We sell yard and workshop equipment from a catalogue to trailer dealers, storage yards and small repair shops. Their staff need to park heavy trailers in tight places without a tractor, so we want a remote-controlled motorized trailer dolly that one person can work.

1. Volume: 300 a year.
2. It moves a 13,000 lb (5,900 kg) trailer on a 4% slope and a 10,000 lb (4,540 kg) one on 6%, on dry paving. Allow for 3.7 kN of pull at the coupling.
3. It carries 590 kg of tongue load.
4. It fits couplers for a 2-5/16 in ball (SAE J684), and takes other trade balls with a 1 in-14 shank. The ball's centre can be set by hand at 460, 510 and 610 mm above the ground, each within 10 mm.
5. It travels at 0.25 m/s or more, and turns on the spot with a trailer hitched.
6. It passes a 1.25 m gate, is at most 1.3 m long and, apart from the hitch, stays below 430 mm to go under trailer frames. It clears a 50 mm bump.
7. Mass: at most 240 kg.
8. Stopped, switched off or without supply, it holds a 13,000 lb trailer on 6%. A stop button on the machine also puts on the trailer's own brakes, through its seven-way plug (SAE J2863).
9. It works at 12 V without a cord: 40 minutes of driving with the heaviest trailer on the level, then a recharge within 14 hours from 100 to 240 V mains.
10. The operator can stand 25 m away.
11. With a dead supply, one person can push the empty machine on level ground with no more than 200 N.
12. It lives outdoors in rain.
13. Customers service it with ordinary hand tools. Wearing parts come from trade stock.

The designer's answer:

Positions: x from the middle outward, y from the noses to the rear, z up from the ground, in mm.

## What the trailer does to the machine

- **Down:** 590 × 9.81 = 5.8 kN on the ball. With 197 kg of machine, the wheels carry 7.7 kN.
- **Along:** 3.7 kN at the ball, which stands up to 614 high: 2.27 kN m of tipping. With 0.12 kN for the machine's own climb on 6% and 0.19 kN for its rolling, the wheels need 4,010 × 0.1524 / 2 = 306 N m a side.
- **Grip:** a 10,000 lb trailer may put only a tenth of its weight, 454 kg, on the ball. The tyres then need a friction of (3,700 + 120) / 6,390 = 0.60, which dry paving gives and wet grass doesn't.
- **Holding:** 13,000 lb and the machine on 6% push with 3.6 kN, or 273 N m a side.

## Pulling without tipping, turning without scrubbing

| Layout | At the brief's limits | Verdict |
|---|---|---|
| One driven axle under the ball, castors 450 behind | Own weight resists forward tipping with 1.93 × 0.45 = 0.87 kN m, against 2.27 | Tips over |
| Four driven wheels, 430 ahead of and behind the ball | Scrub in a turn is 0.8 × 7.7 × 0.43 = 2.6 kN m; rated drive gives 1.9 | Turns only on peak torque |
| Six driven wheels, ball almost over the middle pair | See below | Chosen |

The axles lie at y 156, 560 and 1,016, and the ball at 567. The front axle is 8 higher than the others, so the machine rests on its middle and rear wheels. In a turn, only the lightly loaded rear pair slides far. Even with all its own weight centred at the battery, that pair carries 1.1 kN and scrubs with 0.8 × 1.1 × 0.456 = 0.4 kN m.

A hard pull moves the resultant by 2.27 / 6.39 = 355 mm. Forward, it stays behind the front axle. Rearward, with all the machine's own weight taken at the battery, it reaches about y 995, some 20 short of the rear axle. That is the thinnest stability margin, and too thin: the rear axle must move back 100, which makes it some 120 at a length of 1,272. Drive unit and chains must follow. Chains of 56 links lie flatter, and 2% of wear then takes 28 of lift instead of 22, which drives the motor mount into the chain guard; that room is to be worked out.

A light trailer, when blocked, tips the machine at less than the 3.7 kN that a current limit must allow, so a tilt sensor on the control board cuts the drive at 15° of lean. A 50 mm bump under the middle wheels, on a 6% slope, makes nearly 12°. At 15°, the ball still lies some 280 inside the wheels that the machine stands on, so its load presses the machine down again. But the brakes then lock the wheels, and a blocked trailer can hold the machine leaning. The board therefore still lets it drive the opposite way, slowly, which sets it down; to be tested.

## One motor a side

The weight wanders between axles, and may stand wholly on one pair. Six wheel motors would each need the torque of a whole side. One motor and three chained wheels send it where the grip is.

Each motor gives 2.6 N m at 4,650 rpm (1,270 W). A 153:1 planetary reducer and 15-to-24-tooth sprockets make 244.8:1. At 73% efficiency, that is 465 N m a side and 19 rpm, or 0.30 m/s.

| Item | Needed | Available |
|---|---|---|
| Wheel torque a side | 306 N m | 285 rated, 465 peak |
| Reducer output | 465 / 1.6 = 291 N m peak | 320 N m |
| Chain, all torque on the 23-tooth front sprocket | 465 / 0.0583 = 8.0 kN | 41 kN |
| Brake on the motor | 273 / 244.8 = 1.1 N m | 2 N m |

A self-locking worm drive would need no brake, but it is under 50% efficient. It would raise the rated 86 A a motor to some 130 A, and uncoupling the motor wouldn't free the wheels. Instead, springs brake each motor and current releases it. A knob pulled 8 mm draws the first sun gear off the motor's hexagon, so that a dead machine can be pushed.

The drive unit sits midway between the middle and rear axles. Lifting it 22 mm tightens both chains by 2%, where fixed motors would need a tensioner for each. The front chain has an idler with the same travel.

## Arms with two bearings to each axle

Flange bearings with swivelling inserts can't resist a wheel's leverage singly. Each arm therefore has two 5 mm side plates, and each 30 mm axle has a bearing on either plate, 105 apart. The outer bearing reaches into the rim, and its centre is only 41 from the tyre's middle.

Two 76 × 51 × 4.8 cross tubes join the arms behind the opening. A stub of the same tube carries the hitch pipe. At the stub's root, 5.8 kN × 92 mm and 3.7 kN × 510 mm make 2.4 kN m, or 148 MPa on its full section in S355.

The ball screws into a 50.8 post that slides in the pipe. Two pipe holes, two post holes and one pin give the three heights. At the highest, the post sees 3,700 × 233 mm at the pipe's mouth: 67 MPa. The pipe's foot sees 3,700 × 485 mm, or 196 MPa before its gusset helps.

## Making 300 a year

Flat blanks, bar and tube need no tooling of their own. The heat sinks' extruded section does need a die. Castings and pressings would need patterns or dies for small batches.

| Pieces | Material | Process | What it asks of the shape |
|---|---|---|---|
| Side plates | S355, 5 mm | Laser, drill, weld | Flat; the same for either arm |
| Arm floors | S235, 3 mm | Laser, weld | Flat; turned over for the left |
| Tubes, stub | S355 | Saw, mill or drill, weld | Square ends, one section |
| Covers, skirts | DC01, 1.5 mm | Laser, fold, powder coat | Straight folds with reliefs |
| Axles, hubs | 42CrMo4 | Turn, then keyseat or broach | Bar sizes, open taper |
| Motor mounts | 6061-T6 | Turn, then mill | Seats on one axis |
| Ball post | C45, chromed | Face, tap, cross-drill | 2 in bright bar |
| Skids | Acetal | Saw, drill | Plain blocks |

Wheels, bearings, chains, sprockets, motors, reducers, battery and switchgear are bought.

## Power, and what happens when it fails

A 110 Ah battery lies across the box behind the ball. A 250 A fuse, the red stop switch and a contactor feed a 100 A breaker and a bridge board for each motor. Rated pull takes 172 A in all.

The trailer's brakes have their own fused feed ahead of the stop switch. Its auxiliary contact drops the contactor, both motor brakes and the trailer-brake release together. The aerial stands outside the steel shell. All cables stay inside the body, and none crosses a moving joint.

## Building it and getting back in

1. Weld and coat the frame, then draw in the studs.
2. Fit bearings, axles and hubs. Slide in each drive unit, built on the bench, from outside.
3. Fit idlers, chains, guards and wheels.
4. Fit electrics and battery, then rear panel, deck and box cover.
5. Lower the arm covers and drop in the post.

An arm cover lifts straight off after four screws and a nose sleeve. Both chain adjusters take a socket, one from below and one through a plugged hole in the cover.

## Check against the brief

| Target | Result |
|---|---|
| 300 a year | Six a week suit the processes chosen; hours and cost to be worked out |
| Slopes, 3.7 kN pull | 306 N m is within the 465 peak, but 7% over the 285 rating. The motors' maker must state how long they bear that, or the gearing must be lowered, for which the speed leaves room; climbing time, motor heating and grip to be tested |
| 590 kg on the ball | At 3.7 kN, hitch sums hold at all heights. The drive's peak, 2 × 465 / 0.1524 = 6.1 kN, would put 323 MPa on the pipe's foot, so the current limit must stay well below it. The stub's opened top wall is to be worked out; if it would yield, the pipe must reach through to the stub's floor. The wheels' maker must confirm 3.9 kN each; welds and tyres to be tested |
| Ball and heights | Met: 461, 512 and 614 mm, at most 4 off where 10 is allowed; 1 in-14 thread |
| 0.25 m/s | Met: 0.30 |
| Turning on the spot | 1.9 against 0.4 kN m; to be tested hitched |
| Gate, length, height, bump | Met but for the bump: 1,092 wide (1,104 with the knobs pulled) of 1,250, 1,172 long over screw heads (1,272 with the rear axle moved back) of 1,300, 385 high of 430. 62 clear when standing, but only 51 once a hard pull tips it onto its front wheels, less what the tyres squash. The skids must become thinner by that squash, which is to be measured; then the 50 mm bump is to be tested |
| 240 kg | 197 kg intended; a sum of the pieces gives about 217. Either meets it, but the longer frame and the push-handle brakes must fit in the 23 kg left; weigh the first one |
| Holding on 6% | Met on dry paving with the knobs engaged: 2 against 1.1 N m |
| Stop button, trailer brakes | Provided; to be tested |
| 40 minutes | With 1.2 kN of rolling resistance, 172 × 1.2 / 3.74 = 55 A, so 40 minutes take 37 of the 110 Ah, though the battery yields less than those 110 at such a current; to be tested |
| Recharge in 14 h | 110 / 10 = 11 h plus the slow finish; to be tested |
| 25 m reach | To be tested with the handset, which isn't in the model yet |
| Pushing with 200 N | About 140 N estimated: 48 N of rolling and 92 N for some 7 N m of gear drag a side. The drag of the push-handle brakes, and some 10 N more rolling if the machine grows to 240 kg, must fit in the 60 N left; to be tested |
| Rain | Sealed wheel bearings, chains and reducers, drained frame, lacquered boards; an open mains inlet would let rain get at 240 V, so this one is sealed by its cord's plug or, with the cord out, by a screw cap on a strap. A forgotten cap still leaves the pins wet, so the inlet must get a sprung lid; to be tested |
| Service | Hand tools suffice, with a puller for the tapered hubs. Chains, bearings and wheels are trade parts; missed for motor, reducer and sprockets, which are made to specification. The sprockets must become stock 5/8 × 3/8 in ones on taper bushes, whose grip and room are to be worked out. Question to the buyer: would spare motors and reducers in your own catalogue do? |

Weak spots:

- With the freewheel knobs pulled, nothing brakes the machine. Chock it first. Chocks get forgotten, so each side needs a spring brake between knob and wheels that comes on when the knob is pulled, and then lets go only while a removable push handle is held. It must hold 273 N m at the wheels; its room, mass and drag are to be worked out.
- A middle wheel may carry 3.9 kN and slide sideways. Its outer bearing then sees 9.9 kN before any chain pull, close to the static rating of some 11 kN. The chain's 2.8 kN there at rated torque can use up the rest, so a stronger unit and its room in the rim are to be worked out.
- The post has 1.7 mm of play in its pipe. At the highest setting, the ball rocks about 3.6 mm each way. Two clamping screws, one at the pipe's mouth and one just above its upper pin hole, must take that up; a single one at the mouth would leave the post's foot loose.
- The front tyre runs about 4 mm behind the nose plate, where mud can pack. The nose needs a notch like the tail's.
- If a loaded nose grounds, the 3 mm arm floor above its skids may yield; a thicker one is to be worked out.

The model below doesn't have the moved rear axle, the push-handle brakes, the stock sprockets or the other changes asked for above. I won't release it until they are in, and the buyer has answered on motors and reducers.

design.py (build123d, millimetres) builds the pieces and their assembly, and ends with product, the parts list, where each made piece names the folder of its shop programs. Its other words: bodies: what moves as one, the first standing still; joins: how the copies of a body hold; joints: a tree, each at 0 in the pose drawn; stops: copies that meet at the end of a range; loops: pins that close a linkage; couples: gears, screws, belts and cables; rolls: how it runs on the floor; cables: drawn only; order: each copy with the way it comes from, and how far; show: about six seconds of the product at work; along: threaded on before the wire is fixed; bends: pressed aside as the other moves; carries: the load of its use; yearly: how many are made in a year; spec: the ratings, loads, sizes and flows of such a product; drives: what moves each axis; tools: tool points with their payload. Part 1 of 4:

FILE: design.py
"""Six-wheel, radio-controlled trailer dolly for 13,000 lb trailers.

x runs across, y from the noses of the arms to the rear, z up from the floor.
Handed pieces are drawn for the right arm. Round pieces lie about their own z axis, which points outward when fitted.
"""
import functools
import math

from build123d import *


SIDES = (-1, 1)  # left, right
BASE = (Align.CENTER, Align.CENTER, Align.MIN)
HANGING = (Align.CENTER, Align.CENTER, Align.MAX)

# Covers
SHEET = 1.5
BEND_R = 2
FOLD = SHEET + BEND_R  # from a corner's outside to the start of its radius
SEAM = 0.25  # between two flanges of a cover; the powder coat nearly closes it
RELIEF = 2
EDGE_BREAK = 0.3  # laser-cut blanks are deburred: brushed to this radius on both faces before they are folded, welded or coated; the edges are drawn square
ARM_IN, ARM_OUT = 325, 486
ARM_TOP = 330
ARM_LENGTH = 1143
NOSE = 76  # the slope, at 45 degrees
NOSE_BOTTOM, NOSE_CLIP = 70, 13
HEM_Z = 86  # lower edge of the walls
TAIL_NOTCH = (458, 250)  # x and z of the corner that clears the rear tyre
AXLE_WINDOW = 38
IDLER_WINDOW = (258, 180, 50, 96)  # y, z, width, height
SLEEVE_WINDOW = 32
GUSSET_NOTCH = (572, 96)  # y, z
CORNER_NOTCH = (640, 135)  # y, z
PLUG_HOLE, PLUG_HEAD = 25, 30
SKIRT_FROM, SKIRT_TO = 220, 1000
SKIRT_FLANGE = 24
SKIRT_SCREW_X, SKIRT_SCREW_Y = 473, (265, 500, 690, 930)
ARCH_R, REDUCER_ARCH_R = 166, 54
BOX_FRONT, BOX_REAR = 656, 915
BOX_TOP = 381
BOX_HALF = ARM_IN - 0.5
SHOULDER = 50.5  # at 45 degrees
BOX_NOTCH = (278, 99)  # x, z; clears the corner gussets
STUB_NOTCH, GUSSET_SLOT = (84, 135), (44, 168)  # width, top
WALL_SCREW_X, WALL_SCREW_Z = 242, 97
LIP_HALF, LIP_TOP = 290, 354  # the deck's lip inside the box cover
LIP_SCREW_X, LIP_SCREW_Z = 200, 344
DECK_REAR = 1100
DECK_SCREW_X, DECK_SCREW_Y = 308, 1072
DRIP, PANEL_FLANGE, PANEL_SCREW_X, PANEL_SCREW_Y = 14, 24, 110, 1086  # the deck laps over the rear panel
SOCKET_AT, SOCKET_HOLE, SOCKET_SCREWS = (-218, 278), 45, (59, 38)
INLET_AT, INLET_D, INLET_NOSE = (206, 358), 24, (22, 15)  # the nose takes the cord's plug or the cap
VENT, VENT_Z, VENT_PITCH, VENTS = (18, 5), 144, 12, 12  # behind each heat sink, below its board
CHARGER_SCREW_X, CHARGER_SCREW_Y = 256, (692, 766)

# Frame
PLATE, FLOOR = 5, 3
FRAME_Z = 78  # the underside of tubes and side plates
INNER_X, OUTER_X = 337, 442  # inboard faces of the side plates
ARM_GAP = OUTER_X - INNER_X - PLATE
ARM_MID = (INNER_X + PLATE + OUTER_X) / 2
FRAME_FROM, FRAME_TO = SHEET, ARM_LENGTH - SHEET
PLATE_TOP, HORN_TOP, HUMP_TOP, HUMP_HALF, PLATE_CLIP = 250, 296, 318, 55, 22  # the guard's hump spans the plates' horns
LEDGE_TOP, LEDGE_HALF = 275, 166  # a ledge beside each horn lifts its tie and the guard over the drive chain at full take-up
PLATE_AXLE_HOLE, SOCKET_ROOM = 46, 32  # the second lets a socket through the outer plate to the inner bearings' nuts
HANG_HOLE, HANG_AT = 4, (275, 135)
CHAIN_WINDOW_AT, CHAIN_WINDOW = (395, 165), (140, 100, 25)  # behind the cover, for the front chain's joining link
END_HEIGHT, END_T = 132, 6
END_SCREW_PITCH, END_SCREW_Z = 74, 100
TIE_WIDTH, TIE_Y = 36, (56, 330, 645, 930, 1100)
GUARD_W, GUARD_HOLE, JACK_HOLE = 108, 26, 28
DRAIN, DRAIN_Y = 10, (250, 650, 1080)
TUBE_W, TUBE_H, TUBE_WALL, TUBE_R = 76.2, 50.8, 4.76, 8  # 3 x 2 x 3/16 in
TUBE_Z = FRAME_Z + TUBE_H / 2
TUBE_TOP = FRAME_Z + TUBE_H
RIVET_HEAD = 1.5  # the walls are screwed to the heads of rivet nuts
TUBE_FACE = BOX_FRONT + SHEET + RIVET_HEAD
FRONT_TUBE_Y = TUBE_FACE + TUBE_W / 2
REAR_TUBE_Y = DECK_REAR - SHEET - RIVET_HEAD - TUBE_W / 2
SPINE_FROM, SPINE_LENGTH = FRONT_TUBE_Y + TUBE_W / 2, REAR_TUBE_Y - FRONT_TUBE_Y - TUBE_W
ARM_TUBE_Y = FRONT_TUBE_Y + 26  # carries the front tube on to the outer plate, set back to clear the chain
ARM_TUBE_STEP, ARM_TUBE_DRAIN_X = (38, 16), 30  # long and deep, under the middle chain
WEB_Y, WEB_HEIGHT, WEB_CLIP = 847, 45, 8
CORNER_GUSSET, CORNER_GUSSET_Z = (52, 85), 84
KNEE_Y = 674  # two more stand on the front tube inside the box
SLEEVE_D, SLEEVE_BORE, SLEEVE_SINK, SLEEVE_LENGTH, SLEEVE_AT = 25.4, 15, 9, 27, (79, 158)
SKID_W, SKID_H, SKID_LENGTH, SKID_PITCH, SKID_SCREWS, SKID_SINK = 40, 13, 50, 44, 24, 3
SKID_Y, SKID_Z = FRAME_FROM + 2 + SKID_LENGTH / 2, FRAME_Z - FLOOR - SKID_H
RAIL_LENGTH, RAIL_FLANGE, RAIL_BOTTOM, RAIL_END = 170, 42, 220, 18
RAIL_Y = DECK_SCREW_Y + RAIL_END - RAIL_LENGTH / 2
BOX_FLOOR_FROM, BOX_FLOOR_TO, BOX_FLOOR_T = 685, 1088, 2
DECK_Z = TUBE_TOP + BOX_FLOOR_T  # what the electrics stand on

# Hitch
BALL_Y, BALL_D, BALL_RISE = 567, 58.7, 55  # 2-5/16 in ball, SAE J684
BALL_SHANK, BALL_PITCH, BALL_SHANK_L = 25.4, 25.4 / 14, 54  # 1 in-14 x 2-1/8 in
STUB_FROM, STUB_HOLE = 528, 53
STUB_DRAIN_Y = 610
STUB_LENGTH = TUBE_FACE - STUB_FROM
RECEIVER_D, RECEIVER_WALL, RECEIVER_TOP = 60.3, 3.9, 381  # 2 in schedule 40 pipe, bore 52.5
RECEIVER_GUSSET = (85, 95)
PIN_D, PIN_HOLE, PIN_Z, PIN_STEP = 15.9, 16.5, 149, 101.6  # 5/8 in hitch pin
PIN_TIP, PIN_BEND_AT, PIN_BEND_R, PIN_ANGLE, PIN_HANDLE = 76, 33, 24, 68, 36
CLIP_X, CLIP_WIRE, CLIP_LENGTH = -66, 4, 78
PIN_OUT, CLIP_OUT = 115, 50  # how far they are drawn to come free
POST_D, POST_LENGTH, POST_HOLE_Z = 50.8, 323, 15
POST_THREAD_L, POST_DRILL_L = 70, 80  # for trade shanks up to 2-1/2 in
POST_Z = PIN_Z - POST_HOLE_Z
POST_DROP = POST_Z - FRAME_Z - TUBE_WALL  # to the lowest of the three heights
POST_HOLES = (POST_HOLE_Z, POST_HOLE_Z + POST_DROP)

# Wheels and axles
TYRE_R, TYRE_W, TREAD, TREAD_ROWS, GROOVE = 152.4, 80, 5, 44, 4.5
RIM_R, RIM_FLANGE_R, RIM_HALF, RIM_T, RIM_OFFSET = 86, 95, 34, 3, 5.5
STAGGER = 8
FRONT, MIDDLE, REAR = (156, TYRE_R + STAGGER), (560, TYRE_R), (1016, TYRE_R)
AXLES = (FRONT, MIDDLE, REAR)
BORE = 30
AXLE_D, AXLE_X = BORE - 0.02, 329  # h7
AXLE_THREAD, AXLE_THREAD_L, AXLE_DRILL_L, CENTRE_D = 12, 27, 34, 6
KEY_W, KEY_H, KEY_DEPTH, KEY_TOP = 8, 7, 4, 18.3  # DIN 6885
LONG_KEY, KEY_TURNS = 56, (0, 180)  # two to a sprocket
HUB_KEY, HUB_KEY_SUNK = 28, 1  # deeper than the others, as it lies in the taper
UNIT_LENGTH, UNIT_WIDTH, UNIT_BOLTS, UNIT_HOLE, UNIT_FLANGE, UNIT_HUB = 148, 80, 117, 16, 14, 31  # UCFL206
UNIT_MID, UNIT_HEIGHT, UNIT_SEAT, UNIT_RING, UNIT_RING_L, UNIT_RACE, UNIT_GRUB = 18, 40.2, 62, 39.7, 38.1, 19, 5
UNIT_TILT, GRUB_TURNS = (45, 135), (-60, 60)  # inner and outer units lie crosswise
UNIT_X = (INNER_X + PLATE, OUTER_X + PLATE)
TAPER, TAPER_X = 1 / 10, UNIT_X[1] + UNIT_HEIGHT + 0.5  # the end screw draws the hub onto it: 45 kN, which holds 450 N m without the key
HUB_X, HUB_DRAW = TAPER_X + 1, 2  # the axle ends short of the hub by the second
HUB_D, HUB_FLANGE, HUB_BOSS, HUB_LENGTH, WHEEL_PCD = 94, 12, 48, 36, 75
HUB_WASHER_D, HUB_WASHER_T = 44, 10
RIM_X, HUB_END = HUB_X + HUB_FLANGE, HUB_X + HUB_LENGTH
HUB_KEY_X = HUB_X + (HUB_LENGTH - HUB_DRAW) / 2
AXLE_LENGTH = HUB_END - HUB_DRAW - AXLE_X
CIRCLIP_T, CIRCLIP_GROOVE, CIRCLIP_SLOT, CIRCLIP_PLAY = 1.5, 28.6, 1.6, 0.8  # DIN 471; backs up the grub screws in a skid turn
CIRCLIP_X = UNIT_X[0] + UNIT_HEIGHT - UNIT_RING_L - CIRCLIP_PLAY - CIRCLIP_SLOT

# Drive: sealed chain 530 (5/8 x 3/8 in, 41 kN), which carries 4.8 kN at rated pull and 7.9 kN at tyre slip
CHAIN_PITCH, ROLLER, CHAIN_INSIDE, CHAIN_PIN, CHAIN_W, LINK_H, LINK_T, CHAIN_SEAL = 15.875, 10.16, 9.53, 5.3, 24.6, 15, 2.2, 1.5
AXLE_TEETH, FRONT_TEETH, DRIVE_TEETH, IDLER_TEETH, TOOTH_W = 24, 23, 15, 14, 8.7
ROW_X = (394, 422)  # inner row: front and rear chains; outer row: middle chain
SPROCKET_X, SPROCKET_LENGTH, SPROCKET_HUB = 383, LONG_KEY, 56
SPROCKET_MID, SPROCKET_END = SPROCKET_X + SPROCKET_LENGTH / 2, SPROCKET_X + SPROCKET_LENGTH
SPACER_D, SPACER_WALL, SPACER_LENGTH, END_FLOAT = 38, 3.5, 9.5, 0.5  # shuts each sprocket in endways
SET_SCREW_X = sum(ROW_X) / 2
MOTOR = ((MIDDLE[0] + REAR[0]) / 2, 230.6)  # with new chains of 50 links to either axle
IDLER = (261, 183.2)  # on top of a new front chain of 76 links
SLACKEN, TAKE_UP = 3, 22  # the drive unit is jacked up and the idler down, each through 2 % of chain wear
TIES = [(y, LEDGE_TOP if abs(y - MOTOR[0]) < LEDGE_HALF else PLATE_TOP) for y in TIE_Y]  # y, and z of the underside
IDLER_W, IDLER_RING, IDLER_HUB, IDLER_BOLT, IDLER_BOLT_L, IDLER_BOLT_HOLE, IDLER_NECK = 16, 24, 44, 16, 120, 16.5, 12
BLOCK_W, BLOCK_LENGTH = 30, ROW_X[0] - IDLER_W / 2 - UNIT_X[0]
IDLER_SPACER_X, NECK_ROOM = ROW_X[0] + IDLER_W / 2, (24, 8)
IDLER_SPACER_LENGTH = OUTER_X - IDLER_SPACER_X
DRAW_X, DRAW_Y, DRAW_LENGTH = 374, 286, 70  # the plugged hole in the arm's top, at which the idler's draw bolt points
DRAW_LEAN = math.degrees(math.atan2(DRAW_Y - IDLER[0], ARM_TOP - IDLER[1]))
JACK_W, JACK_T, IDLER_JACK, DRIVE_JACK = 30, 12, 48, 103  # the bars, and how far they lie from idler and motor
DRIVE_PLATE_T, DRIVE_PLATE = 8, ((70, 45), (38, 102), (-20, 102), (-126, 52))  # corners up from the motor's axis, and to each side
DRIVE_STUDS = ((86, 250), (36, 142))  # to each side of the motor, and z
REDUCER_X = UNIT_X[1] + DRIVE_PLATE_T
REDUCER_D, REDUCER_LENGTH, REDUCER_FLANGE, REDUCER_PCD, REDUCER_NECK, REDUCER_CAP = 100, 67, 10, 118, 40, (88, 4)
BARREL_D, BARREL_LENGTH, BARREL_FLUTE = 120, 27, 17  # the reducer's wide part, round its output stage, ends behind the skirt
REDUCER_PILOT, DOWEL_D, DOWEL_TURNS = DRIVE_PLATE_T + 7, 8, (-55, 55)
DOWEL_SLOT, DOWEL_LEAD = 10, 0.5  # the second dowel stands in a slot that points at the first
MODULES, SUN_TEETH, PLANET_TEETH, PLANETS = (1, 1, 1.75), (12, 24, 16), (36, 30, 18), (3, 3, 4)  # first, second and output stage
FACE_W, CARRIER_T, CHEEK_T, CARRIER_RIM, GEAR_FROM, GEAR_PLAY = (7, 12, 22), (4, 4, 6), 2.5, 10, -3, 0.5
SUN_D, PLANET_D = ([module * z for module, z in zip(MODULES, teeth)] for teeth in (SUN_TEETH, PLANET_TEETH))
RING_D = [sun + 2 * planet for sun, planet in zip(SUN_D, PLANET_D)]
RATIOS = [1 + ring / sun for ring, sun in zip(RING_D, SUN_D)]  # 8, 4.5 and 4.25: 153 in all
STAGE_L = [GEAR_PLAY + plate + face + CHEEK_T for plate, face in zip(CARRIER_T, FACE_W)]
PLANET_Z = [GEAR_FROM + sum(STAGE_L[k + 1:]) + GEAR_PLAY + plate for k, plate in enumerate(CARRIER_T)]
GEAR_TO = GEAR_FROM + sum(STAGE_L) + GEAR_PLAY
KNOB_D, KNOB_H, KNOB_PULL, KNOB_DISH = 56, 22, 8, (42, 5)
SUN_HUB, SUN_NECK, SUN_HEAD = (15, 9), 6, (11, 3)  # diameters and lengths of the sliding first sun
HEX_GRIP, HEX_ROOM = 6, 1  # the motor's hexagon stands in the sun by less than the knob's pull
SUN_Z = PLANET_Z[0] - KNOB_PULL - GEAR_PLAY - SUN_HUB[1]
CUP_D, CUP_LIP, CUP_PLAY, STEM_D = 20, 2.5, 0.25, 10  # the knob's stem ends in a cup round the sun's head
CUP_TO = GEAR_TO + 2 * (CUP_LIP + CUP_PLAY) + SUN_HEAD[1]
TURRET_D, TURRET_TO = 30, CUP_TO + KNOB_PULL + 2  # guides the cup inside the hollow knob
DETENT_WIRE, DETENT_LENGTH, DETENT_SPAN, DETENT_GRIP = 1.2, 38, 34, 0.3  # two spring wires in the knob pinch the turret
DETENT_Z, DETENT_GROOVE, DETENT_FLANK = REDUCER_LENGTH + 2.5, 0.6, 30  # the grooves' depth, and their flanks in degrees
DETENT_Y = TURRET_D / 2 - DETENT_GROOVE + DETENT_WIRE / 2 / math.cos(math.radians(DETENT_FLANK)) - DETENT_GRIP
MOTOR_X, MOTOR_D, MOTOR_LENGTH, MOTOR_PILOT, MOTOR_PCD = 351, 90, 145, 60, 75
MOTOR_SHAFT, MOTOR_HEX, MOTOR_STUD_Z, MOTOR_STUD_Y, MOTOR_STUD_TIP, MOTOR_LEAD_Z = 12, 10, -122, 14, 62, -95
HEX_SOCKET = MOTOR_HEX + 0.3  # sun gear and brake disc float on the shaft's hexagons
HOLD_D, HOLD_LENGTH, HOLD_PCD, HOLD_TURNS, HOLD_SINK, HOLD_LEAD_Z = 76, 32, 66, (60, 180, 300), 4.5, 20  # the holding brake on the motor's tail
HOLD_X, DISC_D, DISC_Z, DISC_T, DISC_HUB = MOTOR_X - MOTOR_LENGTH, 54, 3, 6, (20, 14)
MOUNT_X, MOUNT_D, MOUNT_RING, MOUNT_POCKET, MOUNT_BORE, MOUNT_RECESS = 332, 136, 47, 92, 44, 3
MOUNT_LENGTH = UNIT_X[1] - MOUNT_X
LEG_W, LEG_TURNS, LEG_THREAD_L, LEG_DRILL_L = 36, (0, 110, 250), 26, 32  # from the top
NOTCH_W = (MOUNT_D + 1, MOUNT_D + 4)  # the inner plate guides the mount; the outer one only clears it
BEARING_X, BEARING_BORE, BEARING_D, BEARING_W, BEARING_RING = 358, 25, 52, 15, 33.6  # 6205
BEARING_SEAT, JOURNAL = BEARING_D + 0.02, BEARING_BORE + 0.01  # H7 and k5: the ring that turns is tight, and the other slides
BEARING_FLOAT = 0.5  # behind the outer ring, so that the reducer seats on its flange alone
MOUNT_FLOOR_X = BEARING_X + BEARING_W

# Electrics
BATTERY, BATTERY_Y, BATTERY_POST, POST_RISE = (330, 173, 210), 798, (125, 50), 20  # group 29
BATTERY_Z = DECK_Z + SHEET
BATTERY_TOP = BATTERY_Z + BATTERY[2]
TRAY_PLAY, TRAY_H = 3, 25
ROD_Y, ROD_LENGTH, ROD_TOP, ROD_ROOM = (BATTERY_Y - 103, BATTERY_Y + 103), 255, 361, 25
BAR_W, BAR_END = 40, 10
SINK_X, SINK_Y = 205, 990  # wholly under the deck, away from the covers' seams
SINK_W, SINK_LENGTH, SINK_H, SINK_BASE, SINK_FOOT, SINK_WALL, FINS, FIN_T, FIN_H = 150, 120, 28, 8, 14, 3, 12, 2, 16
SINK_SCREWS, SINK_SCREWS_Y = (SINK_W + SINK_FOOT, 70), -15  # ahead of the rear tube
BRIDGE_T, CONTROL_T, BOARD_R = 2, 1.6, 3
BRIDGE, BRIDGE_SCREWS, BRIDGE_LIFT = (140, 120), (130, 110), 3
BRIDGE_POSTS, PAD_T, PAD_HOLE = ((0, 17), (0, -16)), 3.5, 6.4  # two more screws keep the board flat on the pad, which is squeezed 14 %
BRIDGE_Z = DECK_Z + SINK_H + BRIDGE_LIFT
BRIDGE_TERMINALS = {"plus": (0, 45), "minus": (0, -50), "motor a": (-61, -5), "motor b": (61, -5)}
BRIDGE_PORTS = {**BRIDGE_TERMINALS, "signal": (38, -52)}
TERMINAL_ROWS, TERMINAL_PITCH, TERMINAL_HOLE = 5, 2.54, 1.5  # press-fit pins of a 200 A terminal
CONTROL, CONTROL_SCREWS, CONTROL_Z, CONTROL_LIFT = (130, 80), (120, 70), 195, 10
CONTROL_Y = DECK_REAR - CONTROL_LIFT
CONTROL_PORTS = {"supply": (-36, 31), "stop": (-6, 31), "brake": (44, 32), "aerial": (42, 6),
                 "left motor": (-46, -32), "left bridge": (-24, -32), "coil": (0, -32), "right bridge": (24, -32), "right motor": (46, -32)}
CONTACTOR_AT, CONTACTOR_SCREWS, CONTACTOR_H, CONTACTOR_STUDS = (-78, 955), 68, 58, 26
FUSE_AT, FUSE_SCREWS, FUSE_STUDS, FUSE_H = (78, 958), 104, 61, 18
FOOT_T, STUD_L = 5, 16
POST_BOSS, POST_STUD, POST_PITCH, POST_NUT = 6, 9.5, 25.4 / 16, (14.3, 8.3)  # 3/8 in-16
FUSE_BLOCK, FUSE_BLOCK_X, FUSE_WAYS, FUSE_TAB = (72, 44, 22), -58, 22, 2  # from the plus post
PANEL_Z = 282
DISCONNECT_HOLE, DISCONNECT_SCREWS, DISCONNECT_DEPTH, DISCONNECT_STUDS, DISCONNECT_AUX, DISCONNECT_PUSH = 53, 70, 55, 26, 18, 10
BUTTON_X, BUTTON_D, BUTTON_DEPTH = -80, 19, 30
METER_X, METER_D, METER_DEPTH = -135, 28, 34
AERIAL_X, AERIAL_D = 135, 10
BRAKE_BREAKER_X, MOTOR_BREAKER_X, BREAKER_BUSH = 80, 215, 12
BRAKE_BREAKER, MOTOR_BREAKER = (30, 15, 32), (48, 32, 45)
BRAKE_UNIT, BRAKE_UNIT_AT, BRAKE_UNIT_SCREWS = (80, 50, 28), (135, 205), 94
CHARGER, CHARGER_AT, CHARGER_SCREWS, EAR_T = (150, 60, 58), (775, 336), 164, 3  # above the motor at its highest
CHARGER_PLUG, CHARGER_PLUG_AT = (20, 14, 22), (-19, 32)
BRACKET_X, BRACKET_LENGTH, BRACKET_FLANGE, BRACKET_BOTTOM = 270, 198, 26, 304

# Fasteners
CLEAR = {3: 3.4, 4: 4.5, 5: 5.5, 6: 6.6, 8: 9, 10: 11, 12: 13.5, 14: 15.5}
PITCH = {3: 0.5, 4: 0.7, 5: 0.8, 6: 1, 8: 1.25, 10: 1.5, 12: 1.75, 14: 2, 16: 2}
FLATS = {5: 8, 6: 10, 8: 13, 10: 16, 14: 21, 16: 24}
HEX_HEAD = {6: 4, 10: 6.4}
CAP_HEAD = {4: (7, 3), 8: (13, 6), 10: (16, 8)}  # diameter, key
NUT_H = {8: 6.8, 16: 8}
LOCK_NUT_H = {5: (4.7, 6.2), 8: (6.8, 9.2), 14: (12.8, 17)}
PAN_HEAD = {3: (5.6, 2.4), 5: (9.5, 3.7)}
CSK_HEAD, CSK_KEY = {6: 13.44, 12: 26.88}, {6: 4, 12: 8}
STUD_HOLE, STUD_HEAD, STUD_LENGTH, WASHER_14 = 14.5, (24, 3), 40, (15, 28, 2.5)  # M14 studs with a ribbed neck
CLINCH_HOLE, STANDOFF_HOLE = 8.7, 4.2
RIVET_HOLE = {6: 9, 8: 11}
RIVET_NUT = {6: (13, 16.5, 6.5, 7.2), 8: (16, 19, 8, 9)}  # head, body length, thread length, neck


# ---------------------------------------------------------------- helpers

def polar(r, angle, centre=(0, 0)):
    return centre[0] + r * math.cos(math.radians(angle)), centre[1] + r * math.sin(math.radians(angle))


def grid(size, centre=(0, 0)):
    """The four corners of a rectangle of holes."""
    return [(centre[0] + i * size[0] / 2, centre[1] + j * size[1] / 2) for i in SIDES for j in SIDES]


def unit_bolts(axle, tilt):
    return [polar(UNIT_BOLTS / 2, tilt + turn, axle) for turn in (0, 180)]


def taper_d(x):
    return AXLE_D - TAPER * (x - TAPER_X)


def four(pcd, centre=(0, 0), turn=45):
    return [polar(pcd / 2, turn + 90 * k, centre) for k in range(4)]


def folded(points, thickness=SHEET, radius=BEND_R):
    """The section of a folded strip whose metal lies to the left of a line through the points."""
    line = [Vector(p) for p in points]
    ways = [(b - a).normalized() for a, b in zip(line, line[1:])]
    lefts = [Vector(-w.Y, w.X) for w in ways]
    other = [p + (a + b) * (thickness / (1 + a.dot(b))) for p, a, b in zip(line, lefts[:1] + lefts, lefts + lefts[-1:])]
    with BuildSketch(mode=Mode.PRIVATE) as section:
        Polygon(*line, *other[::-1], align=None)
        for k in range(1, len(line) - 1):
            outside, inside = (line[k], other[k]) if ways[k - 1].cross(ways[k]).Z > 0 else (other[k], line[k])
            fillet(section.vertices().sort_by_distance(outside)[0], radius + thickness)
            fillet(section.vertices().sort_by_distance(inside)[0], radius)
    return section.sketch


def outline(*points):
    """A polygon as a sketch, whichever way round its corners are given."""
    area = sum(a[0] * b[1] - b[0] * a[1] for a, b in zip(points, points[1:] + points[:1]))
    return Polygon(*(points if area > 0 else points[::-1]), align=None)


def turned(*points, mode=Mode.ADD):
    """Revolves a half section, given as (radius, z), in the part being built."""
    half = Face(Wire.make_polygon([(r, 0, z) for r, z in points]))
    return revolve(half, Axis.Z, mode=mode)


def key_place(z, turn=0, sunk=0):
    return Rot(0, 0, turn) * Location(Plane((BORE / 2 - KEY_DEPTH - sunk, 0, z), (0, 0, 1), (1, 0, 0)))


def keyseat(place, length):
    """Mills a closed keyseat in the shaft being built."""
    with BuildSketch() as slot:
        SlotOverall(length, KEY_W)
    return extrude(place * slot.sketch, amount=KEY_H, mode=Mode.SUBTRACT)


def drill_point(d):
    return d / 2 / math.tan(math.radians(59))


# ---------------------------------------------------------------- covers

def make_right_arm_cover():
    crease = ARM_TOP - NOSE
    edge = ARM_IN + SHEET + SEAM  # the nose's edge, behind the inner wall
    wall_from, wall_to = NOSE + FOLD, BOX_FRONT - 0.5
    with BuildPart() as cover:
        spine = folded([(ARM_LENGTH, HEM_Z), (ARM_LENGTH, ARM_TOP), (NOSE, ARM_TOP), (0, crease), (0, NOSE_BOTTOM)])
        extrude(Plane.YZ.offset(ARM_IN) * spine, amount=ARM_OUT - ARM_IN, dir=(1, 0, 0))
        with BuildSketch():  # room for the inner wall, with a relief at each end of its fold
            outline((ARM_IN, -1), (edge, -1), (edge, wall_from - RELIEF), (ARM_IN + FOLD + 1, wall_from - RELIEF), (ARM_IN + FOLD + 1, wall_from),
                    (ARM_IN + FOLD, wall_from), (ARM_IN + FOLD, wall_to), (ARM_IN + FOLD + 1, wall_to), (ARM_IN + FOLD + 1, wall_to + RELIEF), (ARM_IN, wall_to + RELIEF))
        extrude(amount=ARM_TOP, mode=Mode.SUBTRACT)
        bend = folded([(ARM_IN + 2 * FOLD, ARM_TOP), (ARM_IN, ARM_TOP), (ARM_IN, ARM_TOP - 2 * FOLD)])
        extrude(Plane.XZ.offset(-wall_from) * bend, amount=wall_to - wall_from, dir=(0, 1, 0))
        with BuildSketch(Plane.YZ.offset(ARM_IN)):  # the inner wall
            outline((0, HEM_Z), (GUSSET_NOTCH[0], HEM_Z), GUSSET_NOTCH, (CORNER_NOTCH[0], GUSSET_NOTCH[1]), CORNER_NOTCH, (wall_to, CORNER_NOTCH[1]),
                    (wall_to, ARM_TOP - FOLD), (NOSE - FOLD, ARM_TOP - FOLD), (0, crease))
            with Locations(FRONT, MIDDLE):
                Circle(AXLE_WINDOW / 2, mode=Mode.SUBTRACT)
            with Locations(IDLER_WINDOW[:2]):
                SlotOverall(IDLER_WINDOW[3], IDLER_WINDOW[2], rotation=90, mode=Mode.SUBTRACT)
            with Locations(SLEEVE_AT):
                Circle(SLEEVE_WINDOW / 2, mode=Mode.SUBTRACT)
        extrude(amount=SHEET)
        with BuildSketch(Plane.XZ):  # clipped corners of the nose
            outline((edge, NOSE_BOTTOM), (edge + NOSE_CLIP, NOSE_BOTTOM), (edge, NOSE_BOTTOM + NOSE_CLIP))
            outline((ARM_OUT, NOSE_BOTTOM), (ARM_OUT - NOSE_CLIP, NOSE_BOTTOM), (ARM_OUT, NOSE_BOTTOM + NOSE_CLIP))
        extrude(amount=-SHEET, mode=Mode.SUBTRACT)
        with BuildSketch(Plane.XZ.offset(-ARM_LENGTH)):
            outline((TAIL_NOTCH[0], HEM_Z), (ARM_OUT, HEM_Z), (ARM_OUT, TAIL_NOTCH[1]), TAIL_NOTCH)
        extrude(amount=SHEET, mode=Mode.SUBTRACT)
        with BuildSketch(Plane.XZ):  # screws in nose and tail
            with Locations(*[(ARM_MID + s * END_SCREW_PITCH / 2, END_SCREW_Z) for s in SIDES]):
                Circle(CLEAR[6] / 2)
        extrude(amount=-ARM_LENGTH, mode=Mode.SUBTRACT)
        with BuildSketch(Plane.XY.offset(ARM_TOP)):
            with Locations(*[(SKIRT_SCREW_X, y) for y in SKIRT_SCREW_Y]):
                Circle(CLEAR[6] / 2)
            with Locations((DRAW_X, DRAW_Y)):
                Circle(PLUG_HOLE / 2)
        extrude(amount=-SHEET, mode=Mode.SUBTRACT)
    return cover.part


def make_left_arm_cover():
    right = make_right_arm_cover()
    with BuildPart() as cover:
        mirror(right, Plane.YZ)
    return cover.part


def make_right_skirt():
    top = ARM_TOP - SHEET
    with BuildPart() as skirt:
        section = folded([(ARM_OUT, FRONT[1]), (ARM_OUT, top), (ARM_OUT - SKIRT_FLANGE, top)])
        extrude(Plane.XZ.offset(-SKIRT_FROM) * section, amount=SKIRT_TO - SKIRT_FROM, dir=(0, 1, 0))
        with BuildSketch(Plane.YZ.offset(ARM_OUT)):  # scallops for the tyres and the reducer
            with Locations(*AXLES):
                Circle(ARCH_R)
            with Locations(MOTOR):
                SlotCenterToCenter(2 * TAKE_UP, 2 * REDUCER_ARCH_R, rotation=90)
                Rectangle(REAR[0] - MIDDLE[0], MOTOR[1], align=(Align.CENTER, Align.MAX))
        extrude(amount=-SHEET, mode=Mode.SUBTRACT)
        with Locations(*[(SKIRT_SCREW_X, y, top) for y in SKIRT_SCREW_Y]):
            Hole(CLINCH_HOLE / 2, SHEET)
    return skirt.part


def make_left_skirt():
    right = make_right_skirt()
    with BuildPart() as skirt:
        mirror(right, Plane.YZ)
    return skirt.part


def make_box_cover():
    ridge, eaves = BOX_HALF - SHOULDER, BOX_TOP - SHOULDER
    fold_half, wall_top = ridge - FOLD, BOX_TOP - FOLD
    with BuildPart() as cover:
        roof = folded([(BOX_HALF, eaves), (ridge, BOX_TOP), (-ridge, BOX_TOP), (-BOX_HALF, eaves)])
        extrude(Plane.XZ.offset(-BOX_FRONT - SHEET - SEAM) * roof, amount=BOX_REAR - BOX_FRONT - 2 * (SHEET + SEAM), dir=(0, 1, 0))
        with BuildSketch(Plane.XY.offset(BOX_TOP)):  # reliefs
            with Locations(*[(s * (fold_half + RELIEF / 2), y) for s in SIDES for y in (BOX_FRONT, BOX_REAR)]):
                Rectangle(RELIEF, 2 * FOLD + 2)
            with Locations((0, BOX_FRONT), (0, BOX_REAR)):
                Rectangle(2 * fold_half, 2 * FOLD)
        extrude(amount=-FOLD, mode=Mode.SUBTRACT)
        bends = folded([(BOX_REAR, BOX_TOP - 2 * FOLD), (BOX_REAR, BOX_TOP), (BOX_FRONT, BOX_TOP), (BOX_FRONT, BOX_TOP - 2 * FOLD)])
        extrude(Plane.YZ * bends, amount=fold_half, both=True)
        with BuildSketch(Plane.XZ.offset(-BOX_FRONT)):  # the front wall
            outline((0, wall_top), (ridge + FOLD, wall_top), (BOX_HALF, eaves), (BOX_HALF, BOX_NOTCH[1]), BOX_NOTCH, (BOX_NOTCH[0], HEM_Z),
                    (STUB_NOTCH[0] / 2, HEM_Z), (STUB_NOTCH[0] / 2, STUB_NOTCH[1]), (GUSSET_SLOT[0] / 2, STUB_NOTCH[1]), (GUSSET_SLOT[0] / 2, GUSSET_SLOT[1]), (0, GUSSET_SLOT[1]))
            with Locations((WALL_SCREW_X, HEM_Z)):  # it drops over its screws
                SlotCenterToCenter(2 * (WALL_SCREW_Z - HEM_Z), CLEAR[6], rotation=90, mode=Mode.SUBTRACT)
            mirror(about=Plane.YZ)
            with Locations(SOCKET_AT):
                Circle(SOCKET_HOLE / 2, mode=Mode.SUBTRACT)
            with Locations(*grid(SOCKET_SCREWS, SOCKET_AT)):
                Circle(CLEAR[5] / 2, mode=Mode.SUBTRACT)
            with Locations(INLET_AT):
                Circle(INLET_D / 2 + 0.2, mode=Mode.SUBTRACT)
        extrude(amount=-SHEET)
        with BuildSketch(Plane.XZ.offset(-BOX_REAR)):  # the rear wall
            foot = ARM_TOP + BEND_R
            half = BOX_HALF - (foot - eaves)
            outline((-half, foot), (half, foot), (ridge + FOLD, wall_top), (-ridge - FOLD, wall_top))
            with Locations(*[(s * LIP_SCREW_X, LIP_SCREW_Z) for s in SIDES]):
                Circle(CLEAR[6] / 2, mode=Mode.SUBTRACT)
        extrude(amount=SHEET)
        with Locations(*[(CHARGER_SCREW_X, y, BOX_TOP) for y in CHARGER_SCREW_Y]):
            Hole(CLEAR[6] / 2, SHEET)
    return cover.part


DECK_HOLES = [(s * x, y) for x, y in ((DECK_SCREW_X, DECK_SCREW_Y), (PANEL_SCREW_X, PANEL_SCREW_Y)) for s in SIDES]


def make_deck():
    lip, edge = BOX_REAR - SHEET, DECK_REAR + SEAM + SHEET
    with BuildPart() as deck:
        section = folded([(edge, ARM_TOP - DRIP), (edge, ARM_TOP), (lip, ARM_TOP), (lip, LIP_TOP)])
        extrude(Plane.YZ * section, amount=BOX_HALF, both=True)
        with Locations(*[(s * BOX_HALF, lip + BEND_R, ARM_TOP) for s in SIDES]):  # the lip is narrower than the box
            Box(2 * (BOX_HALF - LIP_HALF), 2 * FOLD, 2 * (LIP_TOP - ARM_TOP), align=(Align.CENTER, Align.MAX, Align.CENTER), mode=Mode.SUBTRACT)
        with BuildSketch(Plane.XZ.offset(-lip)):
            with Locations(*[(s * LIP_SCREW_X, LIP_SCREW_Z) for s in SIDES]):
                Circle(CLINCH_HOLE / 2)
        extrude(amount=SHEET, mode=Mode.SUBTRACT)
        with Locations(*[(*hole, ARM_TOP) for hole in DECK_HOLES]):
            Hole(CLEAR[6] / 2, SHEET)
    return deck.part


def make_rear_panel():
    top = ARM_TOP - SHEET
    with BuildPart() as panel:
        section = folded([(DECK_REAR, HEM_Z), (DECK_REAR, top), (DECK_REAR - PANEL_FLANGE, top)])
        extrude(Plane.YZ * section, amount=BOX_HALF, both=True)
        with Locations(*[(s * BOX_HALF, DECK_REAR, top) for s in SIDES]):  # the flange lies between the rails
            Box(2 * (BOX_HALF - LIP_HALF), 2 * PANEL_FLANGE, FOLD, align=HANGING, mode=Mode.SUBTRACT)
        with Locations(*[(*hole, top) for hole in DECK_HOLES[2:]]):
            Hole(CLINCH_HOLE / 2, SHEET)
        with BuildSketch(Plane.XZ.offset(-DECK_REAR)):
            for x, d in ((0, DISCONNECT_HOLE), (BUTTON_X, BUTTON_D + 0.2), (METER_X, METER_D + 0.4), (AERIAL_X, AERIAL_D + 0.4), (BRAKE_BREAKER_X, BREAKER_BUSH + 0.4),
                         *[(s * MOTOR_BREAKER_X, BREAKER_BUSH + 0.4) for s in SIDES], *[(s * DISCONNECT_SCREWS / 2, CLEAR[5]) for s in SIDES]):
                with Locations((x, PANEL_Z)):
                    Circle(d / 2)
            with Locations(*grid(CONTROL_SCREWS, (0, CONTROL_Z))):
                Circle(STANDOFF_HOLE / 2)
            with Locations(*[(BRAKE_UNIT_AT[0] + s * BRAKE_UNIT_SCREWS / 2, BRAKE_UNIT_AT[1]) for s in SIDES]):
                Circle(CLEAR[5] / 2)
            with Locations(*[(s * WALL_SCREW_X, WALL_SCREW_Z) for s in SIDES]):
                Circle(CLEAR[6] / 2)
            with Locations(*[(s * SINK_X, VENT_Z) for s in SIDES]):
                with GridLocations(VENT_PITCH, 0, VENTS, 1):
                    SlotOverall(*VENT, rotation=90)
        extrude(amount=SHEET, mode=Mode.SUBTRACT)
    return panel.part


def make_chain_guard():
    """Lies on the ties and follows the side plates' top edges; one shape serves either arm."""
    low, ledge, high, lean = PLATE_TOP + PLATE, LEDGE_TOP + PLATE, HUMP_TOP + PLATE, PLATE * math.tan(math.radians(22.5))
    front, rear, drop = FRAME_FROM + PLATE_CLIP - lean, FRAME_TO - PLATE_CLIP + lean, PLATE_CLIP - PLATE
    flank = [(LEDGE_HALF + ledge - low, low), (LEDGE_HALF, ledge), (HUMP_HALF + high - ledge, ledge), (HUMP_HALF, high)]  # from the motor's axis, and z
    with BuildPart() as guard:
        section = folded([(front - drop, low - drop), (front, low), *[(MOTOR[0] - y - lean, z) for y, z in flank],
                          *[(MOTOR[0] + y + lean, z) for y, z in flank[::-1]], (rear, low), (rear + drop, low - drop)])
        extrude(Plane.YZ * section, amount=GUARD_W / 2, both=True)
        with Locations(*[(0, y, z + PLATE + SHEET) for y, z in TIES]):
            Hole(CLEAR[5] / 2, SHEET)
        draw_y = IDLER[0] + (low - IDLER[1]) * math.tan(math.radians(DRAW_LEAN))
        with Locations(*[(s * (DRAW_X - ARM_MID), draw_y, low + SHEET) for s in SIDES]):  # for the draw bolt and its socket
            Hole(GUARD_HOLE / 2, SHEET)
    return guard.part


# ---------------------------------------------------------------- welded frame

INNER_STUDS, OUTER_STUDS = ([bolt for axle in AXLES for bolt in unit_bolts(axle, tilt)] for tilt in UNIT_TILT)
SLIDE_STUDS = [(MOTOR[0] + s * y, z) for y, z in DRIVE_STUDS for s in SIDES]
TRAVEL, TRAVEL_MID = SLACKEN + TAKE_UP, (SLACKEN - TAKE_UP) / 2  # of a bolt in its slot, downward


def side_plate_outline(notch):
    """The drive unit slides up and down in the notch between the two horns."""
    flank = [(LEDGE_HALF + LEDGE_TOP - PLATE_TOP, PLATE_TOP), (LEDGE_HALF, LEDGE_TOP),
             *[(HUMP_HALF + HUMP_TOP - z, z) for z in (LEDGE_TOP, HORN_TOP)]]  # from the motor's axis, and z
    with BuildSketch(mode=Mode.PRIVATE) as plate:
        outline((FRAME_FROM, FRAME_Z), (FRAME_TO, FRAME_Z), (FRAME_TO, PLATE_TOP - PLATE_CLIP), (FRAME_TO - PLATE_CLIP, PLATE_TOP),
                *[(MOTOR[0] + y, z) for y, z in flank], *[(MOTOR[0] - y, z) for y, z in flank[::-1]],
                (FRAME_FROM + PLATE_CLIP, PLATE_TOP), (FRAME_FROM, PLATE_TOP - PLATE_CLIP))
        with Locations((MOTOR[0], HUMP_TOP)):
            SlotCenterToCenter(2 * (HUMP_TOP - MOTOR[1] + SLACKEN), notch, rotation=90, mode=Mode.SUBTRACT)
        with Locations(*AXLES):
            Circle(PLATE_AXLE_HOLE / 2, mode=Mode.SUBTRACT)
    return plate.sketch


def make_inner_plate():
    with BuildPart() as plate:
        with BuildSketch():
            add(side_plate_outline(NOTCH_W[0]))
            with Locations(*INNER_STUDS):
                Circle(STUD_HOLE / 2, mode=Mode.SUBTRACT)
            with Locations((IDLER[0], IDLER[1] + TRAVEL_MID)):
                SlotCenterToCenter(TRAVEL, IDLER_BOLT_HOLE, rotation=90, mode=Mode.SUBTRACT)
            with Locations(CHAIN_WINDOW_AT):
                RectangleRounded(*CHAIN_WINDOW, mode=Mode.SUBTRACT)
            with Locations(HANG_AT):
                Circle(HANG_HOLE / 2, mode=Mode.SUBTRACT)
            with Locations(SLEEVE_AT):
                Circle(8 / 2, mode=Mode.SUBTRACT)  # M8
        extrude(amount=PLATE)
    return plate.part

def make_outer_plate():
    with BuildPart() as plate:
        with BuildSketch():
            add(side_plate_outline(NOTCH_W[1]))
            with Locations(*OUTER_STUDS, *SLIDE_STUDS):
                Circle(STUD_HOLE / 2, mode=Mode.SUBTRACT)
            with Locations(*INNER_STUDS):
                Circle(SOCKET_ROOM / 2, mode=Mode.SUBTRACT)
            with Locations((IDLER[0], IDLER[1] + TRAVEL_MID)):  # keeps the carriage bolt from turning
                RectangleRounded(IDLER_BOLT + 1, TRAVEL + IDLER_BOLT + 2, 1, mode=Mode.SUBTRACT)
        extrude(amount=PLATE)
    return plate.part


def make_arm_floor():
    """Lies under the side plates, to their middles; it is turned over for the left arm."""
    with BuildPart() as floor:
        with BuildSketch():
            with Locations((0, FRAME_FROM)):
                Rectangle(ARM_GAP + PLATE, FRAME_TO - FRAME_FROM, align=(Align.CENTER, Align.MIN))
            with Locations(*grid((SKID_PITCH, SKID_SCREWS), (0, SKID_Y))):
                Circle(CLINCH_HOLE / 2, mode=Mode.SUBTRACT)
            with Locations(*[(0, y) for y in DRAIN_Y], (ARM_TUBE_DRAIN_X, ARM_TUBE_Y)):
                Circle(DRAIN / 2, mode=Mode.SUBTRACT)
            with Locations((DRAW_X - ARM_MID, MOTOR[0])):  # for the drive unit's draw bolt and its socket
                Circle(JACK_HOLE / 2, mode=Mode.SUBTRACT)
        extrude(amount=FLOOR)
    return floor.part


def make_end_plate():
    with BuildPart() as plate:
        with BuildSketch():
            Rectangle(ARM_GAP, END_HEIGHT, align=(Align.CENTER, Align.MIN))
            with Locations(*[(s * END_SCREW_PITCH / 2, END_SCREW_Z - FRAME_Z) for s in SIDES]):
                Circle(6 / 2, mode=Mode.SUBTRACT)  # M6
        extrude(amount=END_T)
    return plate.part


def make_arm_web():
    """Stands under the rear chain, and keeps the arm's section square."""
    with BuildPart() as web:
        with BuildSketch() as sketch:
            Rectangle(ARM_GAP, WEB_HEIGHT, align=(Align.CENTER, Align.MIN))
            chamfer(sketch.vertices().group_by(Axis.Y)[0], WEB_CLIP)  # clears the floor's welds, and drains
        extrude(amount=PLATE)
    return web.part


def make_arm_tie():
    with BuildPart() as tie:
        with BuildSketch():
            Rectangle(ARM_GAP + PLATE, TIE_WIDTH)
            Circle(5 / 2, mode=Mode.SUBTRACT)  # M5, for the chain guard
        extrude(amount=PLATE)
    return tie.part


def make_jack_bar():
    with BuildPart() as bar:
        Box(ARM_GAP, JACK_W, JACK_T, align=BASE)
        with Locations((DRAW_X - ARM_MID, 0, JACK_T)):
            Hole(10 / 2)  # M10, for a draw bolt
    return bar.part


def tube_section():
    with BuildSketch(mode=Mode.PRIVATE) as section:
        RectangleRounded(TUBE_W, TUBE_H, TUBE_R)
        RectangleRounded(TUBE_W - 2 * TUBE_WALL, TUBE_H - 2 * TUBE_WALL, TUBE_R - TUBE_WALL, mode=Mode.SUBTRACT)
    return section.sketch


def make_cross_tube():
    with BuildPart() as tube:
        extrude(Plane.YZ * tube_section(), amount=INNER_X, both=True)
        with Locations(*[Location((s * WALL_SCREW_X, -TUBE_W / 2, WALL_SCREW_Z - TUBE_Z), (90, 0, 0)) for s in SIDES]):
            Hole(RIVET_HOLE[6] / 2, 2 * TUBE_WALL)  # for the walls
        with Locations((0, ROD_Y[0] - FRONT_TUBE_Y, TUBE_H / 2)):
            Hole(RIVET_HOLE[8] / 2, 2 * TUBE_WALL)  # for the battery clamp
    return tube.part


def make_arm_tube():
    with BuildPart() as tube:
        extrude(Plane.YZ * tube_section(), amount=ARM_GAP / 2, both=True)
        with Locations((ARM_GAP / 2, 0, TUBE_H / 2)):
            Box(ARM_TUBE_STEP[0], TUBE_W, ARM_TUBE_STEP[1], align=(Align.MAX, Align.CENTER, Align.MAX), mode=Mode.SUBTRACT)
        with Locations((ARM_TUBE_DRAIN_X, 0, -TUBE_H / 2)):
            Hole(DRAIN / 2, 2 * TUBE_WALL)
    return tube.part


def make_spine():
    with BuildPart() as tube:
        extrude(Plane.YZ * tube_section(), amount=SPINE_LENGTH)
        with Locations((ROD_Y[1] - SPINE_FROM, 0, TUBE_H / 2)):
            Hole(RIVET_HOLE[8] / 2, 2 * TUBE_WALL)
    return tube.part


def make_stub():
    with BuildPart() as tube:
        extrude(Plane.YZ * tube_section(), amount=STUB_LENGTH)
        with Locations((BALL_Y - STUB_FROM, 0, TUBE_H / 2)):
            Hole(STUB_HOLE / 2, 2 * TUBE_WALL)  # at its lowest the post stands on the stub's floor
        with Locations((STUB_DRAIN_Y - STUB_FROM, 0, -TUBE_H / 2)):
            Hole(DRAIN / 2, 2 * TUBE_WALL)  # lets out the rain that runs down the post
    return tube.part


def make_stub_cap():
    with BuildPart() as cap:
        with BuildSketch():
            RectangleRounded(TUBE_W, TUBE_H, TUBE_R)
        extrude(amount=PLATE)
    return cap.part


def make_receiver():
    with BuildPart() as pipe:
        with BuildSketch():
            Circle(RECEIVER_D / 2)
            Circle(RECEIVER_D / 2 - RECEIVER_WALL, mode=Mode.SUBTRACT)
        extrude(amount=RECEIVER_TOP - TUBE_TOP)
        with Locations(*[(0, 0, PIN_Z - TUBE_TOP + rise) for rise in (0, PIN_STEP)]):
            Cylinder(PIN_HOLE / 2, 2 * RECEIVER_D, rotation=(0, 90, 0), mode=Mode.SUBTRACT)
    return pipe.part


def gusset(a, b, toe=6):
    with BuildPart() as plate:
        with BuildSketch():
            outline((0, 0), (a, 0), (a, toe), (toe, b), (0, b))
        extrude(amount=PLATE)
    return plate.part


def make_receiver_gusset():
    return gusset(*RECEIVER_GUSSET)


def make_corner_gusset():
    return gusset(*CORNER_GUSSET)


def make_nose_sleeve():
    """A buffer that stands through the cover's inner wall; unscrewed, it lets the cover lift straight off."""
    with BuildPart() as sleeve:
        Cylinder(SLEEVE_D / 2, SLEEVE_LENGTH, align=BASE)
        chamfer(sleeve.edges().filter_by(GeomType.CIRCLE), 1)
        with Locations((0, 0, SLEEVE_LENGTH)):
            CounterBoreHole(CLEAR[8] / 2, SLEEVE_BORE / 2, SLEEVE_SINK)
    return sleeve.part


def make_deck_rail():
    top = ARM_TOP - SHEET
    with BuildPart() as rail:
        extrude(Plane.XZ * folded([(0, RAIL_BOTTOM), (0, top), (-RAIL_FLANGE, top)], FLOOR, FLOOR), amount=RAIL_LENGTH / 2, both=True)
        with Locations(*[(DECK_SCREW_X - INNER_X, s * (RAIL_LENGTH / 2 - RAIL_END), top) for s in SIDES]):
            Hole(CLINCH_HOLE / 2, FLOOR)  # at both ends, so that one rail serves either side
    return rail.part


SINK_HOLES = [hole for s in SIDES for hole in grid(SINK_SCREWS, (s * SINK_X, SINK_Y + SINK_SCREWS_Y))]
CONTACTOR_HOLES = [(CONTACTOR_AT[0], CONTACTOR_AT[1] + s * CONTACTOR_SCREWS / 2) for s in SIDES]
FUSE_HOLES = [(FUSE_AT[0], FUSE_AT[1] + s * FUSE_SCREWS / 2) for s in SIDES]


def make_box_floor():
    with BuildPart() as floor:
        with BuildSketch():
            with Locations((0, BOX_FLOOR_FROM)):
                Rectangle(2 * INNER_X, BOX_FLOOR_TO - BOX_FLOOR_FROM, align=(Align.CENTER, Align.MIN))
            with Locations((0, ROD_Y[1])):  # room to set the rivet nuts
                Circle(ROD_ROOM / 2, mode=Mode.SUBTRACT)
            with Locations((0, BOX_FLOOR_FROM)):
                SlotCenterToCenter(2 * (ROD_Y[0] - BOX_FLOOR_FROM), ROD_ROOM, rotation=90, mode=Mode.SUBTRACT)
            with Locations(*SINK_HOLES, *CONTACTOR_HOLES, *FUSE_HOLES):
                Circle(CLEAR[5] / 2, mode=Mode.SUBTRACT)
            with Locations(*[(s * SINK_X, SINK_Y + SINK_SCREWS_Y) for s in SIDES]):  # air for the heat sinks, whose bases shield the boards
                with GridLocations(0, 20, 1, 4):
                    SlotOverall(120, 8, mode=Mode.SUBTRACT)
        extrude(amount=BOX_FLOOR_T)
    return floor.part


def make_battery_tray():
    half = [size / 2 + TRAY_PLAY + SHEET for size in BATTERY[:2]]
    with BuildPart() as tray:
        for plane, (a, b) in ((Plane.XZ, half), (Plane.YZ, half[::-1])):  # the corners stay open, and drain it
            extrude(plane * folded([(-a, TRAY_H), (-a, 0), (a, 0), (a, TRAY_H)]), amount=b - FOLD - RELIEF, both=True)
    return tray.part


def make_skid():
    with BuildPart() as skid:
        Box(SKID_W, SKID_LENGTH, SKID_H, align=HANGING)
        with Locations(*[(0, s * SKID_SCREWS / 2, 0) for s in SIDES]):
            CounterSinkHole(CLEAR[6] / 2, CSK_HEAD[6] / 2 + SKID_SINK, SKID_H, 90)  # the heads lie below the wearing face
    return skid.part


# ---------------------------------------------------------------- axles, hubs and drive parts

def make_axle():
    floor, core = AXLE_LENGTH - AXLE_THREAD_L, (AXLE_THREAD - PITCH[AXLE_THREAD]) / 2
    with BuildPart() as axle:
        turned((0, 0), (AXLE_D / 2, 0), (AXLE_D / 2, TAPER_X - AXLE_X), (taper_d(AXLE_X + AXLE_LENGTH) / 2, AXLE_LENGTH), (0, AXLE_LENGTH))
        ends = axle.edges().filter_by(GeomType.CIRCLE).sort_by(Axis.Z)
        chamfer([ends[0], ends[-1]], 1)
        turned((0, 0), (CENTRE_D / 2, 0), (0, CENTRE_D / 2 / math.tan(math.radians(30))), mode=Mode.SUBTRACT)  # for the tailstock
        turned((0, AXLE_LENGTH), (AXLE_THREAD / 2, AXLE_LENGTH), (AXLE_THREAD / 2, floor), (core, floor), (core, AXLE_LENGTH - AXLE_DRILL_L),
               (0, AXLE_LENGTH - AXLE_DRILL_L - drill_point(2 * core)), mode=Mode.SUBTRACT)  # M12
        for turn in KEY_TURNS:
            keyseat(key_place(SPROCKET_MID - AXLE_X, turn), LONG_KEY)
        keyseat(key_place(HUB_KEY_X - AXLE_X, sunk=HUB_KEY_SUNK), HUB_KEY)
        groove = CIRCLIP_X - AXLE_X
        turned((CIRCLIP_GROOVE / 2, groove), (BORE, groove), (BORE, groove + CIRCLIP_SLOT), (CIRCLIP_GROOVE / 2, groove + CIRCLIP_SLOT), mode=Mode.SUBTRACT)
    return axle.part


def make_hub():
    with BuildPart() as hub:
        Cylinder(HUB_D / 2, HUB_FLANGE, align=BASE)
        Cylinder(HUB_BOSS / 2, HUB_LENGTH, align=BASE)  # the rim's pilot
        Cone(taper_d(HUB_X) / 2, taper_d(HUB_END) / 2, HUB_LENGTH, align=BASE, mode=Mode.SUBTRACT)
        chamfer([e for e in hub.edges().filter_by(GeomType.CIRCLE) if not (e.radius < HUB_D / 2 - 1 and abs(e.center().Z - HUB_FLANGE) < 0.1)], 1)
        Box(KEY_TOP - HUB_KEY_SUNK, KEY_W, HUB_LENGTH, align=(Align.MIN, Align.CENTER, Align.MIN), mode=Mode.SUBTRACT)
        with Locations(*four(WHEEL_PCD)):
            Hole(10 / 2)  # M10
    return hub.part


def make_hub_washer():
    with BuildPart() as washer:
        Cylinder(HUB_WASHER_D / 2, HUB_WASHER_T, align=BASE)
        with Locations((0, 0, HUB_WASHER_T)):
            CounterSinkHole(CLEAR[AXLE_THREAD] / 2, CSK_HEAD[AXLE_THREAD] / 2, HUB_WASHER_T, 90)
    return washer.part


def make_sprocket_spacer():
    return ring_of(SPACER_D - 2 * SPACER_WALL, SPACER_D, SPACER_LENGTH)


# The mount, the drive plate and the reducer have their x axis upward.
LEG_HOLES = [polar(REDUCER_PCD / 2, turn) for turn in LEG_TURNS]
DOWELS = [polar(REDUCER_PCD / 2, turn) for turn in DOWEL_TURNS]


def make_motor_mount():
    """One piece pilots motor, bearing and reducer, so that they stay in line whatever the frame does. The chains leave between its legs."""
    face, seat, floor = (x - MOUNT_X for x in (MOTOR_X, BEARING_X - BEARING_FLOAT, MOUNT_FLOOR_X))
    core = 10 - PITCH[10]
    with BuildPart() as mount:
        turned((MOUNT_D / 2, 0), (MOUNT_POCKET / 2, 0), (MOUNT_POCKET / 2, face), (MOTOR_PILOT / 2, face), (MOTOR_PILOT / 2, face + MOUNT_RECESS),
               (MOUNT_BORE / 2, face + MOUNT_RECESS), (MOUNT_BORE / 2, seat), (BEARING_SEAT / 2, seat), (BEARING_SEAT / 2, floor),
               (REDUCER_D / 2, floor), (REDUCER_D / 2, MOUNT_LENGTH), (MOUNT_D / 2, MOUNT_LENGTH))
        rims = mount.edges().filter_by(GeomType.CIRCLE).group_by(Axis.Z)
        chamfer(rims[0] + rims[-1] + [rims[k].sort_by(SortBy.RADIUS)[0] for k in (1, -2)], 1)  # both ends, the motor's recess and the bearing's seat
        with BuildSketch(Plane.XY.offset(MOUNT_RING)):
            Circle(MOUNT_D)
            for turn in LEG_TURNS:
                Rectangle(MOUNT_D, LEG_W, turn, align=(Align.MIN, Align.CENTER), mode=Mode.SUBTRACT)
        extrude(amount=MOUNT_LENGTH, mode=Mode.SUBTRACT)
        with Locations(*[(*at, floor) for at in four(MOTOR_PCD)]):
            Cylinder(CLEAR[6] / 2, floor - face, align=HANGING, mode=Mode.SUBTRACT)
        with Locations(*[(*at, MOUNT_LENGTH) for at in LEG_HOLES]):  # M10
            Hole(10 / 2, LEG_THREAD_L)
            Hole(core / 2, LEG_DRILL_L)
    return mount.part


def make_drive_plate():
    """Carries the drive unit, and slides on four studs in the outer plate."""
    with BuildPart() as plate:
        with BuildSketch() as sketch:
            outline(*DRIVE_PLATE, *[(x, -y) for x, y in DRIVE_PLATE[::-1]])
            fillet(sketch.vertices(), 10)
            Circle(REDUCER_D / 2 + 0.3, mode=Mode.SUBTRACT)
            with Locations(*[(z - MOTOR[1] + TRAVEL_MID, y - MOTOR[0]) for y, z in SLIDE_STUDS]):
                SlotCenterToCenter(TRAVEL, CLEAR[14], mode=Mode.SUBTRACT)
            with Locations(*LEG_HOLES):
                Circle(CLEAR[10] / 2, mode=Mode.SUBTRACT)
            with Locations(DOWELS[0]):
                Circle(DOWEL_D / 2, mode=Mode.SUBTRACT)
            with Locations(DOWELS[1]):
                SlotOverall(DOWEL_SLOT, DOWEL_D, rotation=90, mode=Mode.SUBTRACT)
        extrude(amount=DRIVE_PLATE_T)
        mouths = plate.faces().sort_by(Axis.Z)[-1].inner_wires()
        chamfer([edge for at in DOWELS for edge in mouths.sort_by_distance((*at, DRIVE_PLATE_T))[0].edges()], DOWEL_LEAD)
    return plate.part


def make_idler_block():
    """The draw bolt bears on its top."""
    with BuildPart() as block:
        Box(BLOCK_W, BLOCK_W, BLOCK_LENGTH, align=BASE)
        Hole(IDLER_BOLT_HOLE / 2)
    return block.part


def make_idler_spacer():
    with BuildPart() as spacer:
        Cylinder(BLOCK_W / 2, IDLER_SPACER_LENGTH, align=BASE)
        chamfer(spacer.edges().filter_by(GeomType.CIRCLE), 0.5)
        with Locations((0, 0, IDLER_SPACER_LENGTH)):
            CounterBoreHole(IDLER_BOLT_HOLE / 2, NECK_ROOM[0] / 2, NECK_ROOM[1])  # for the bolt's square neck
    return spacer.part
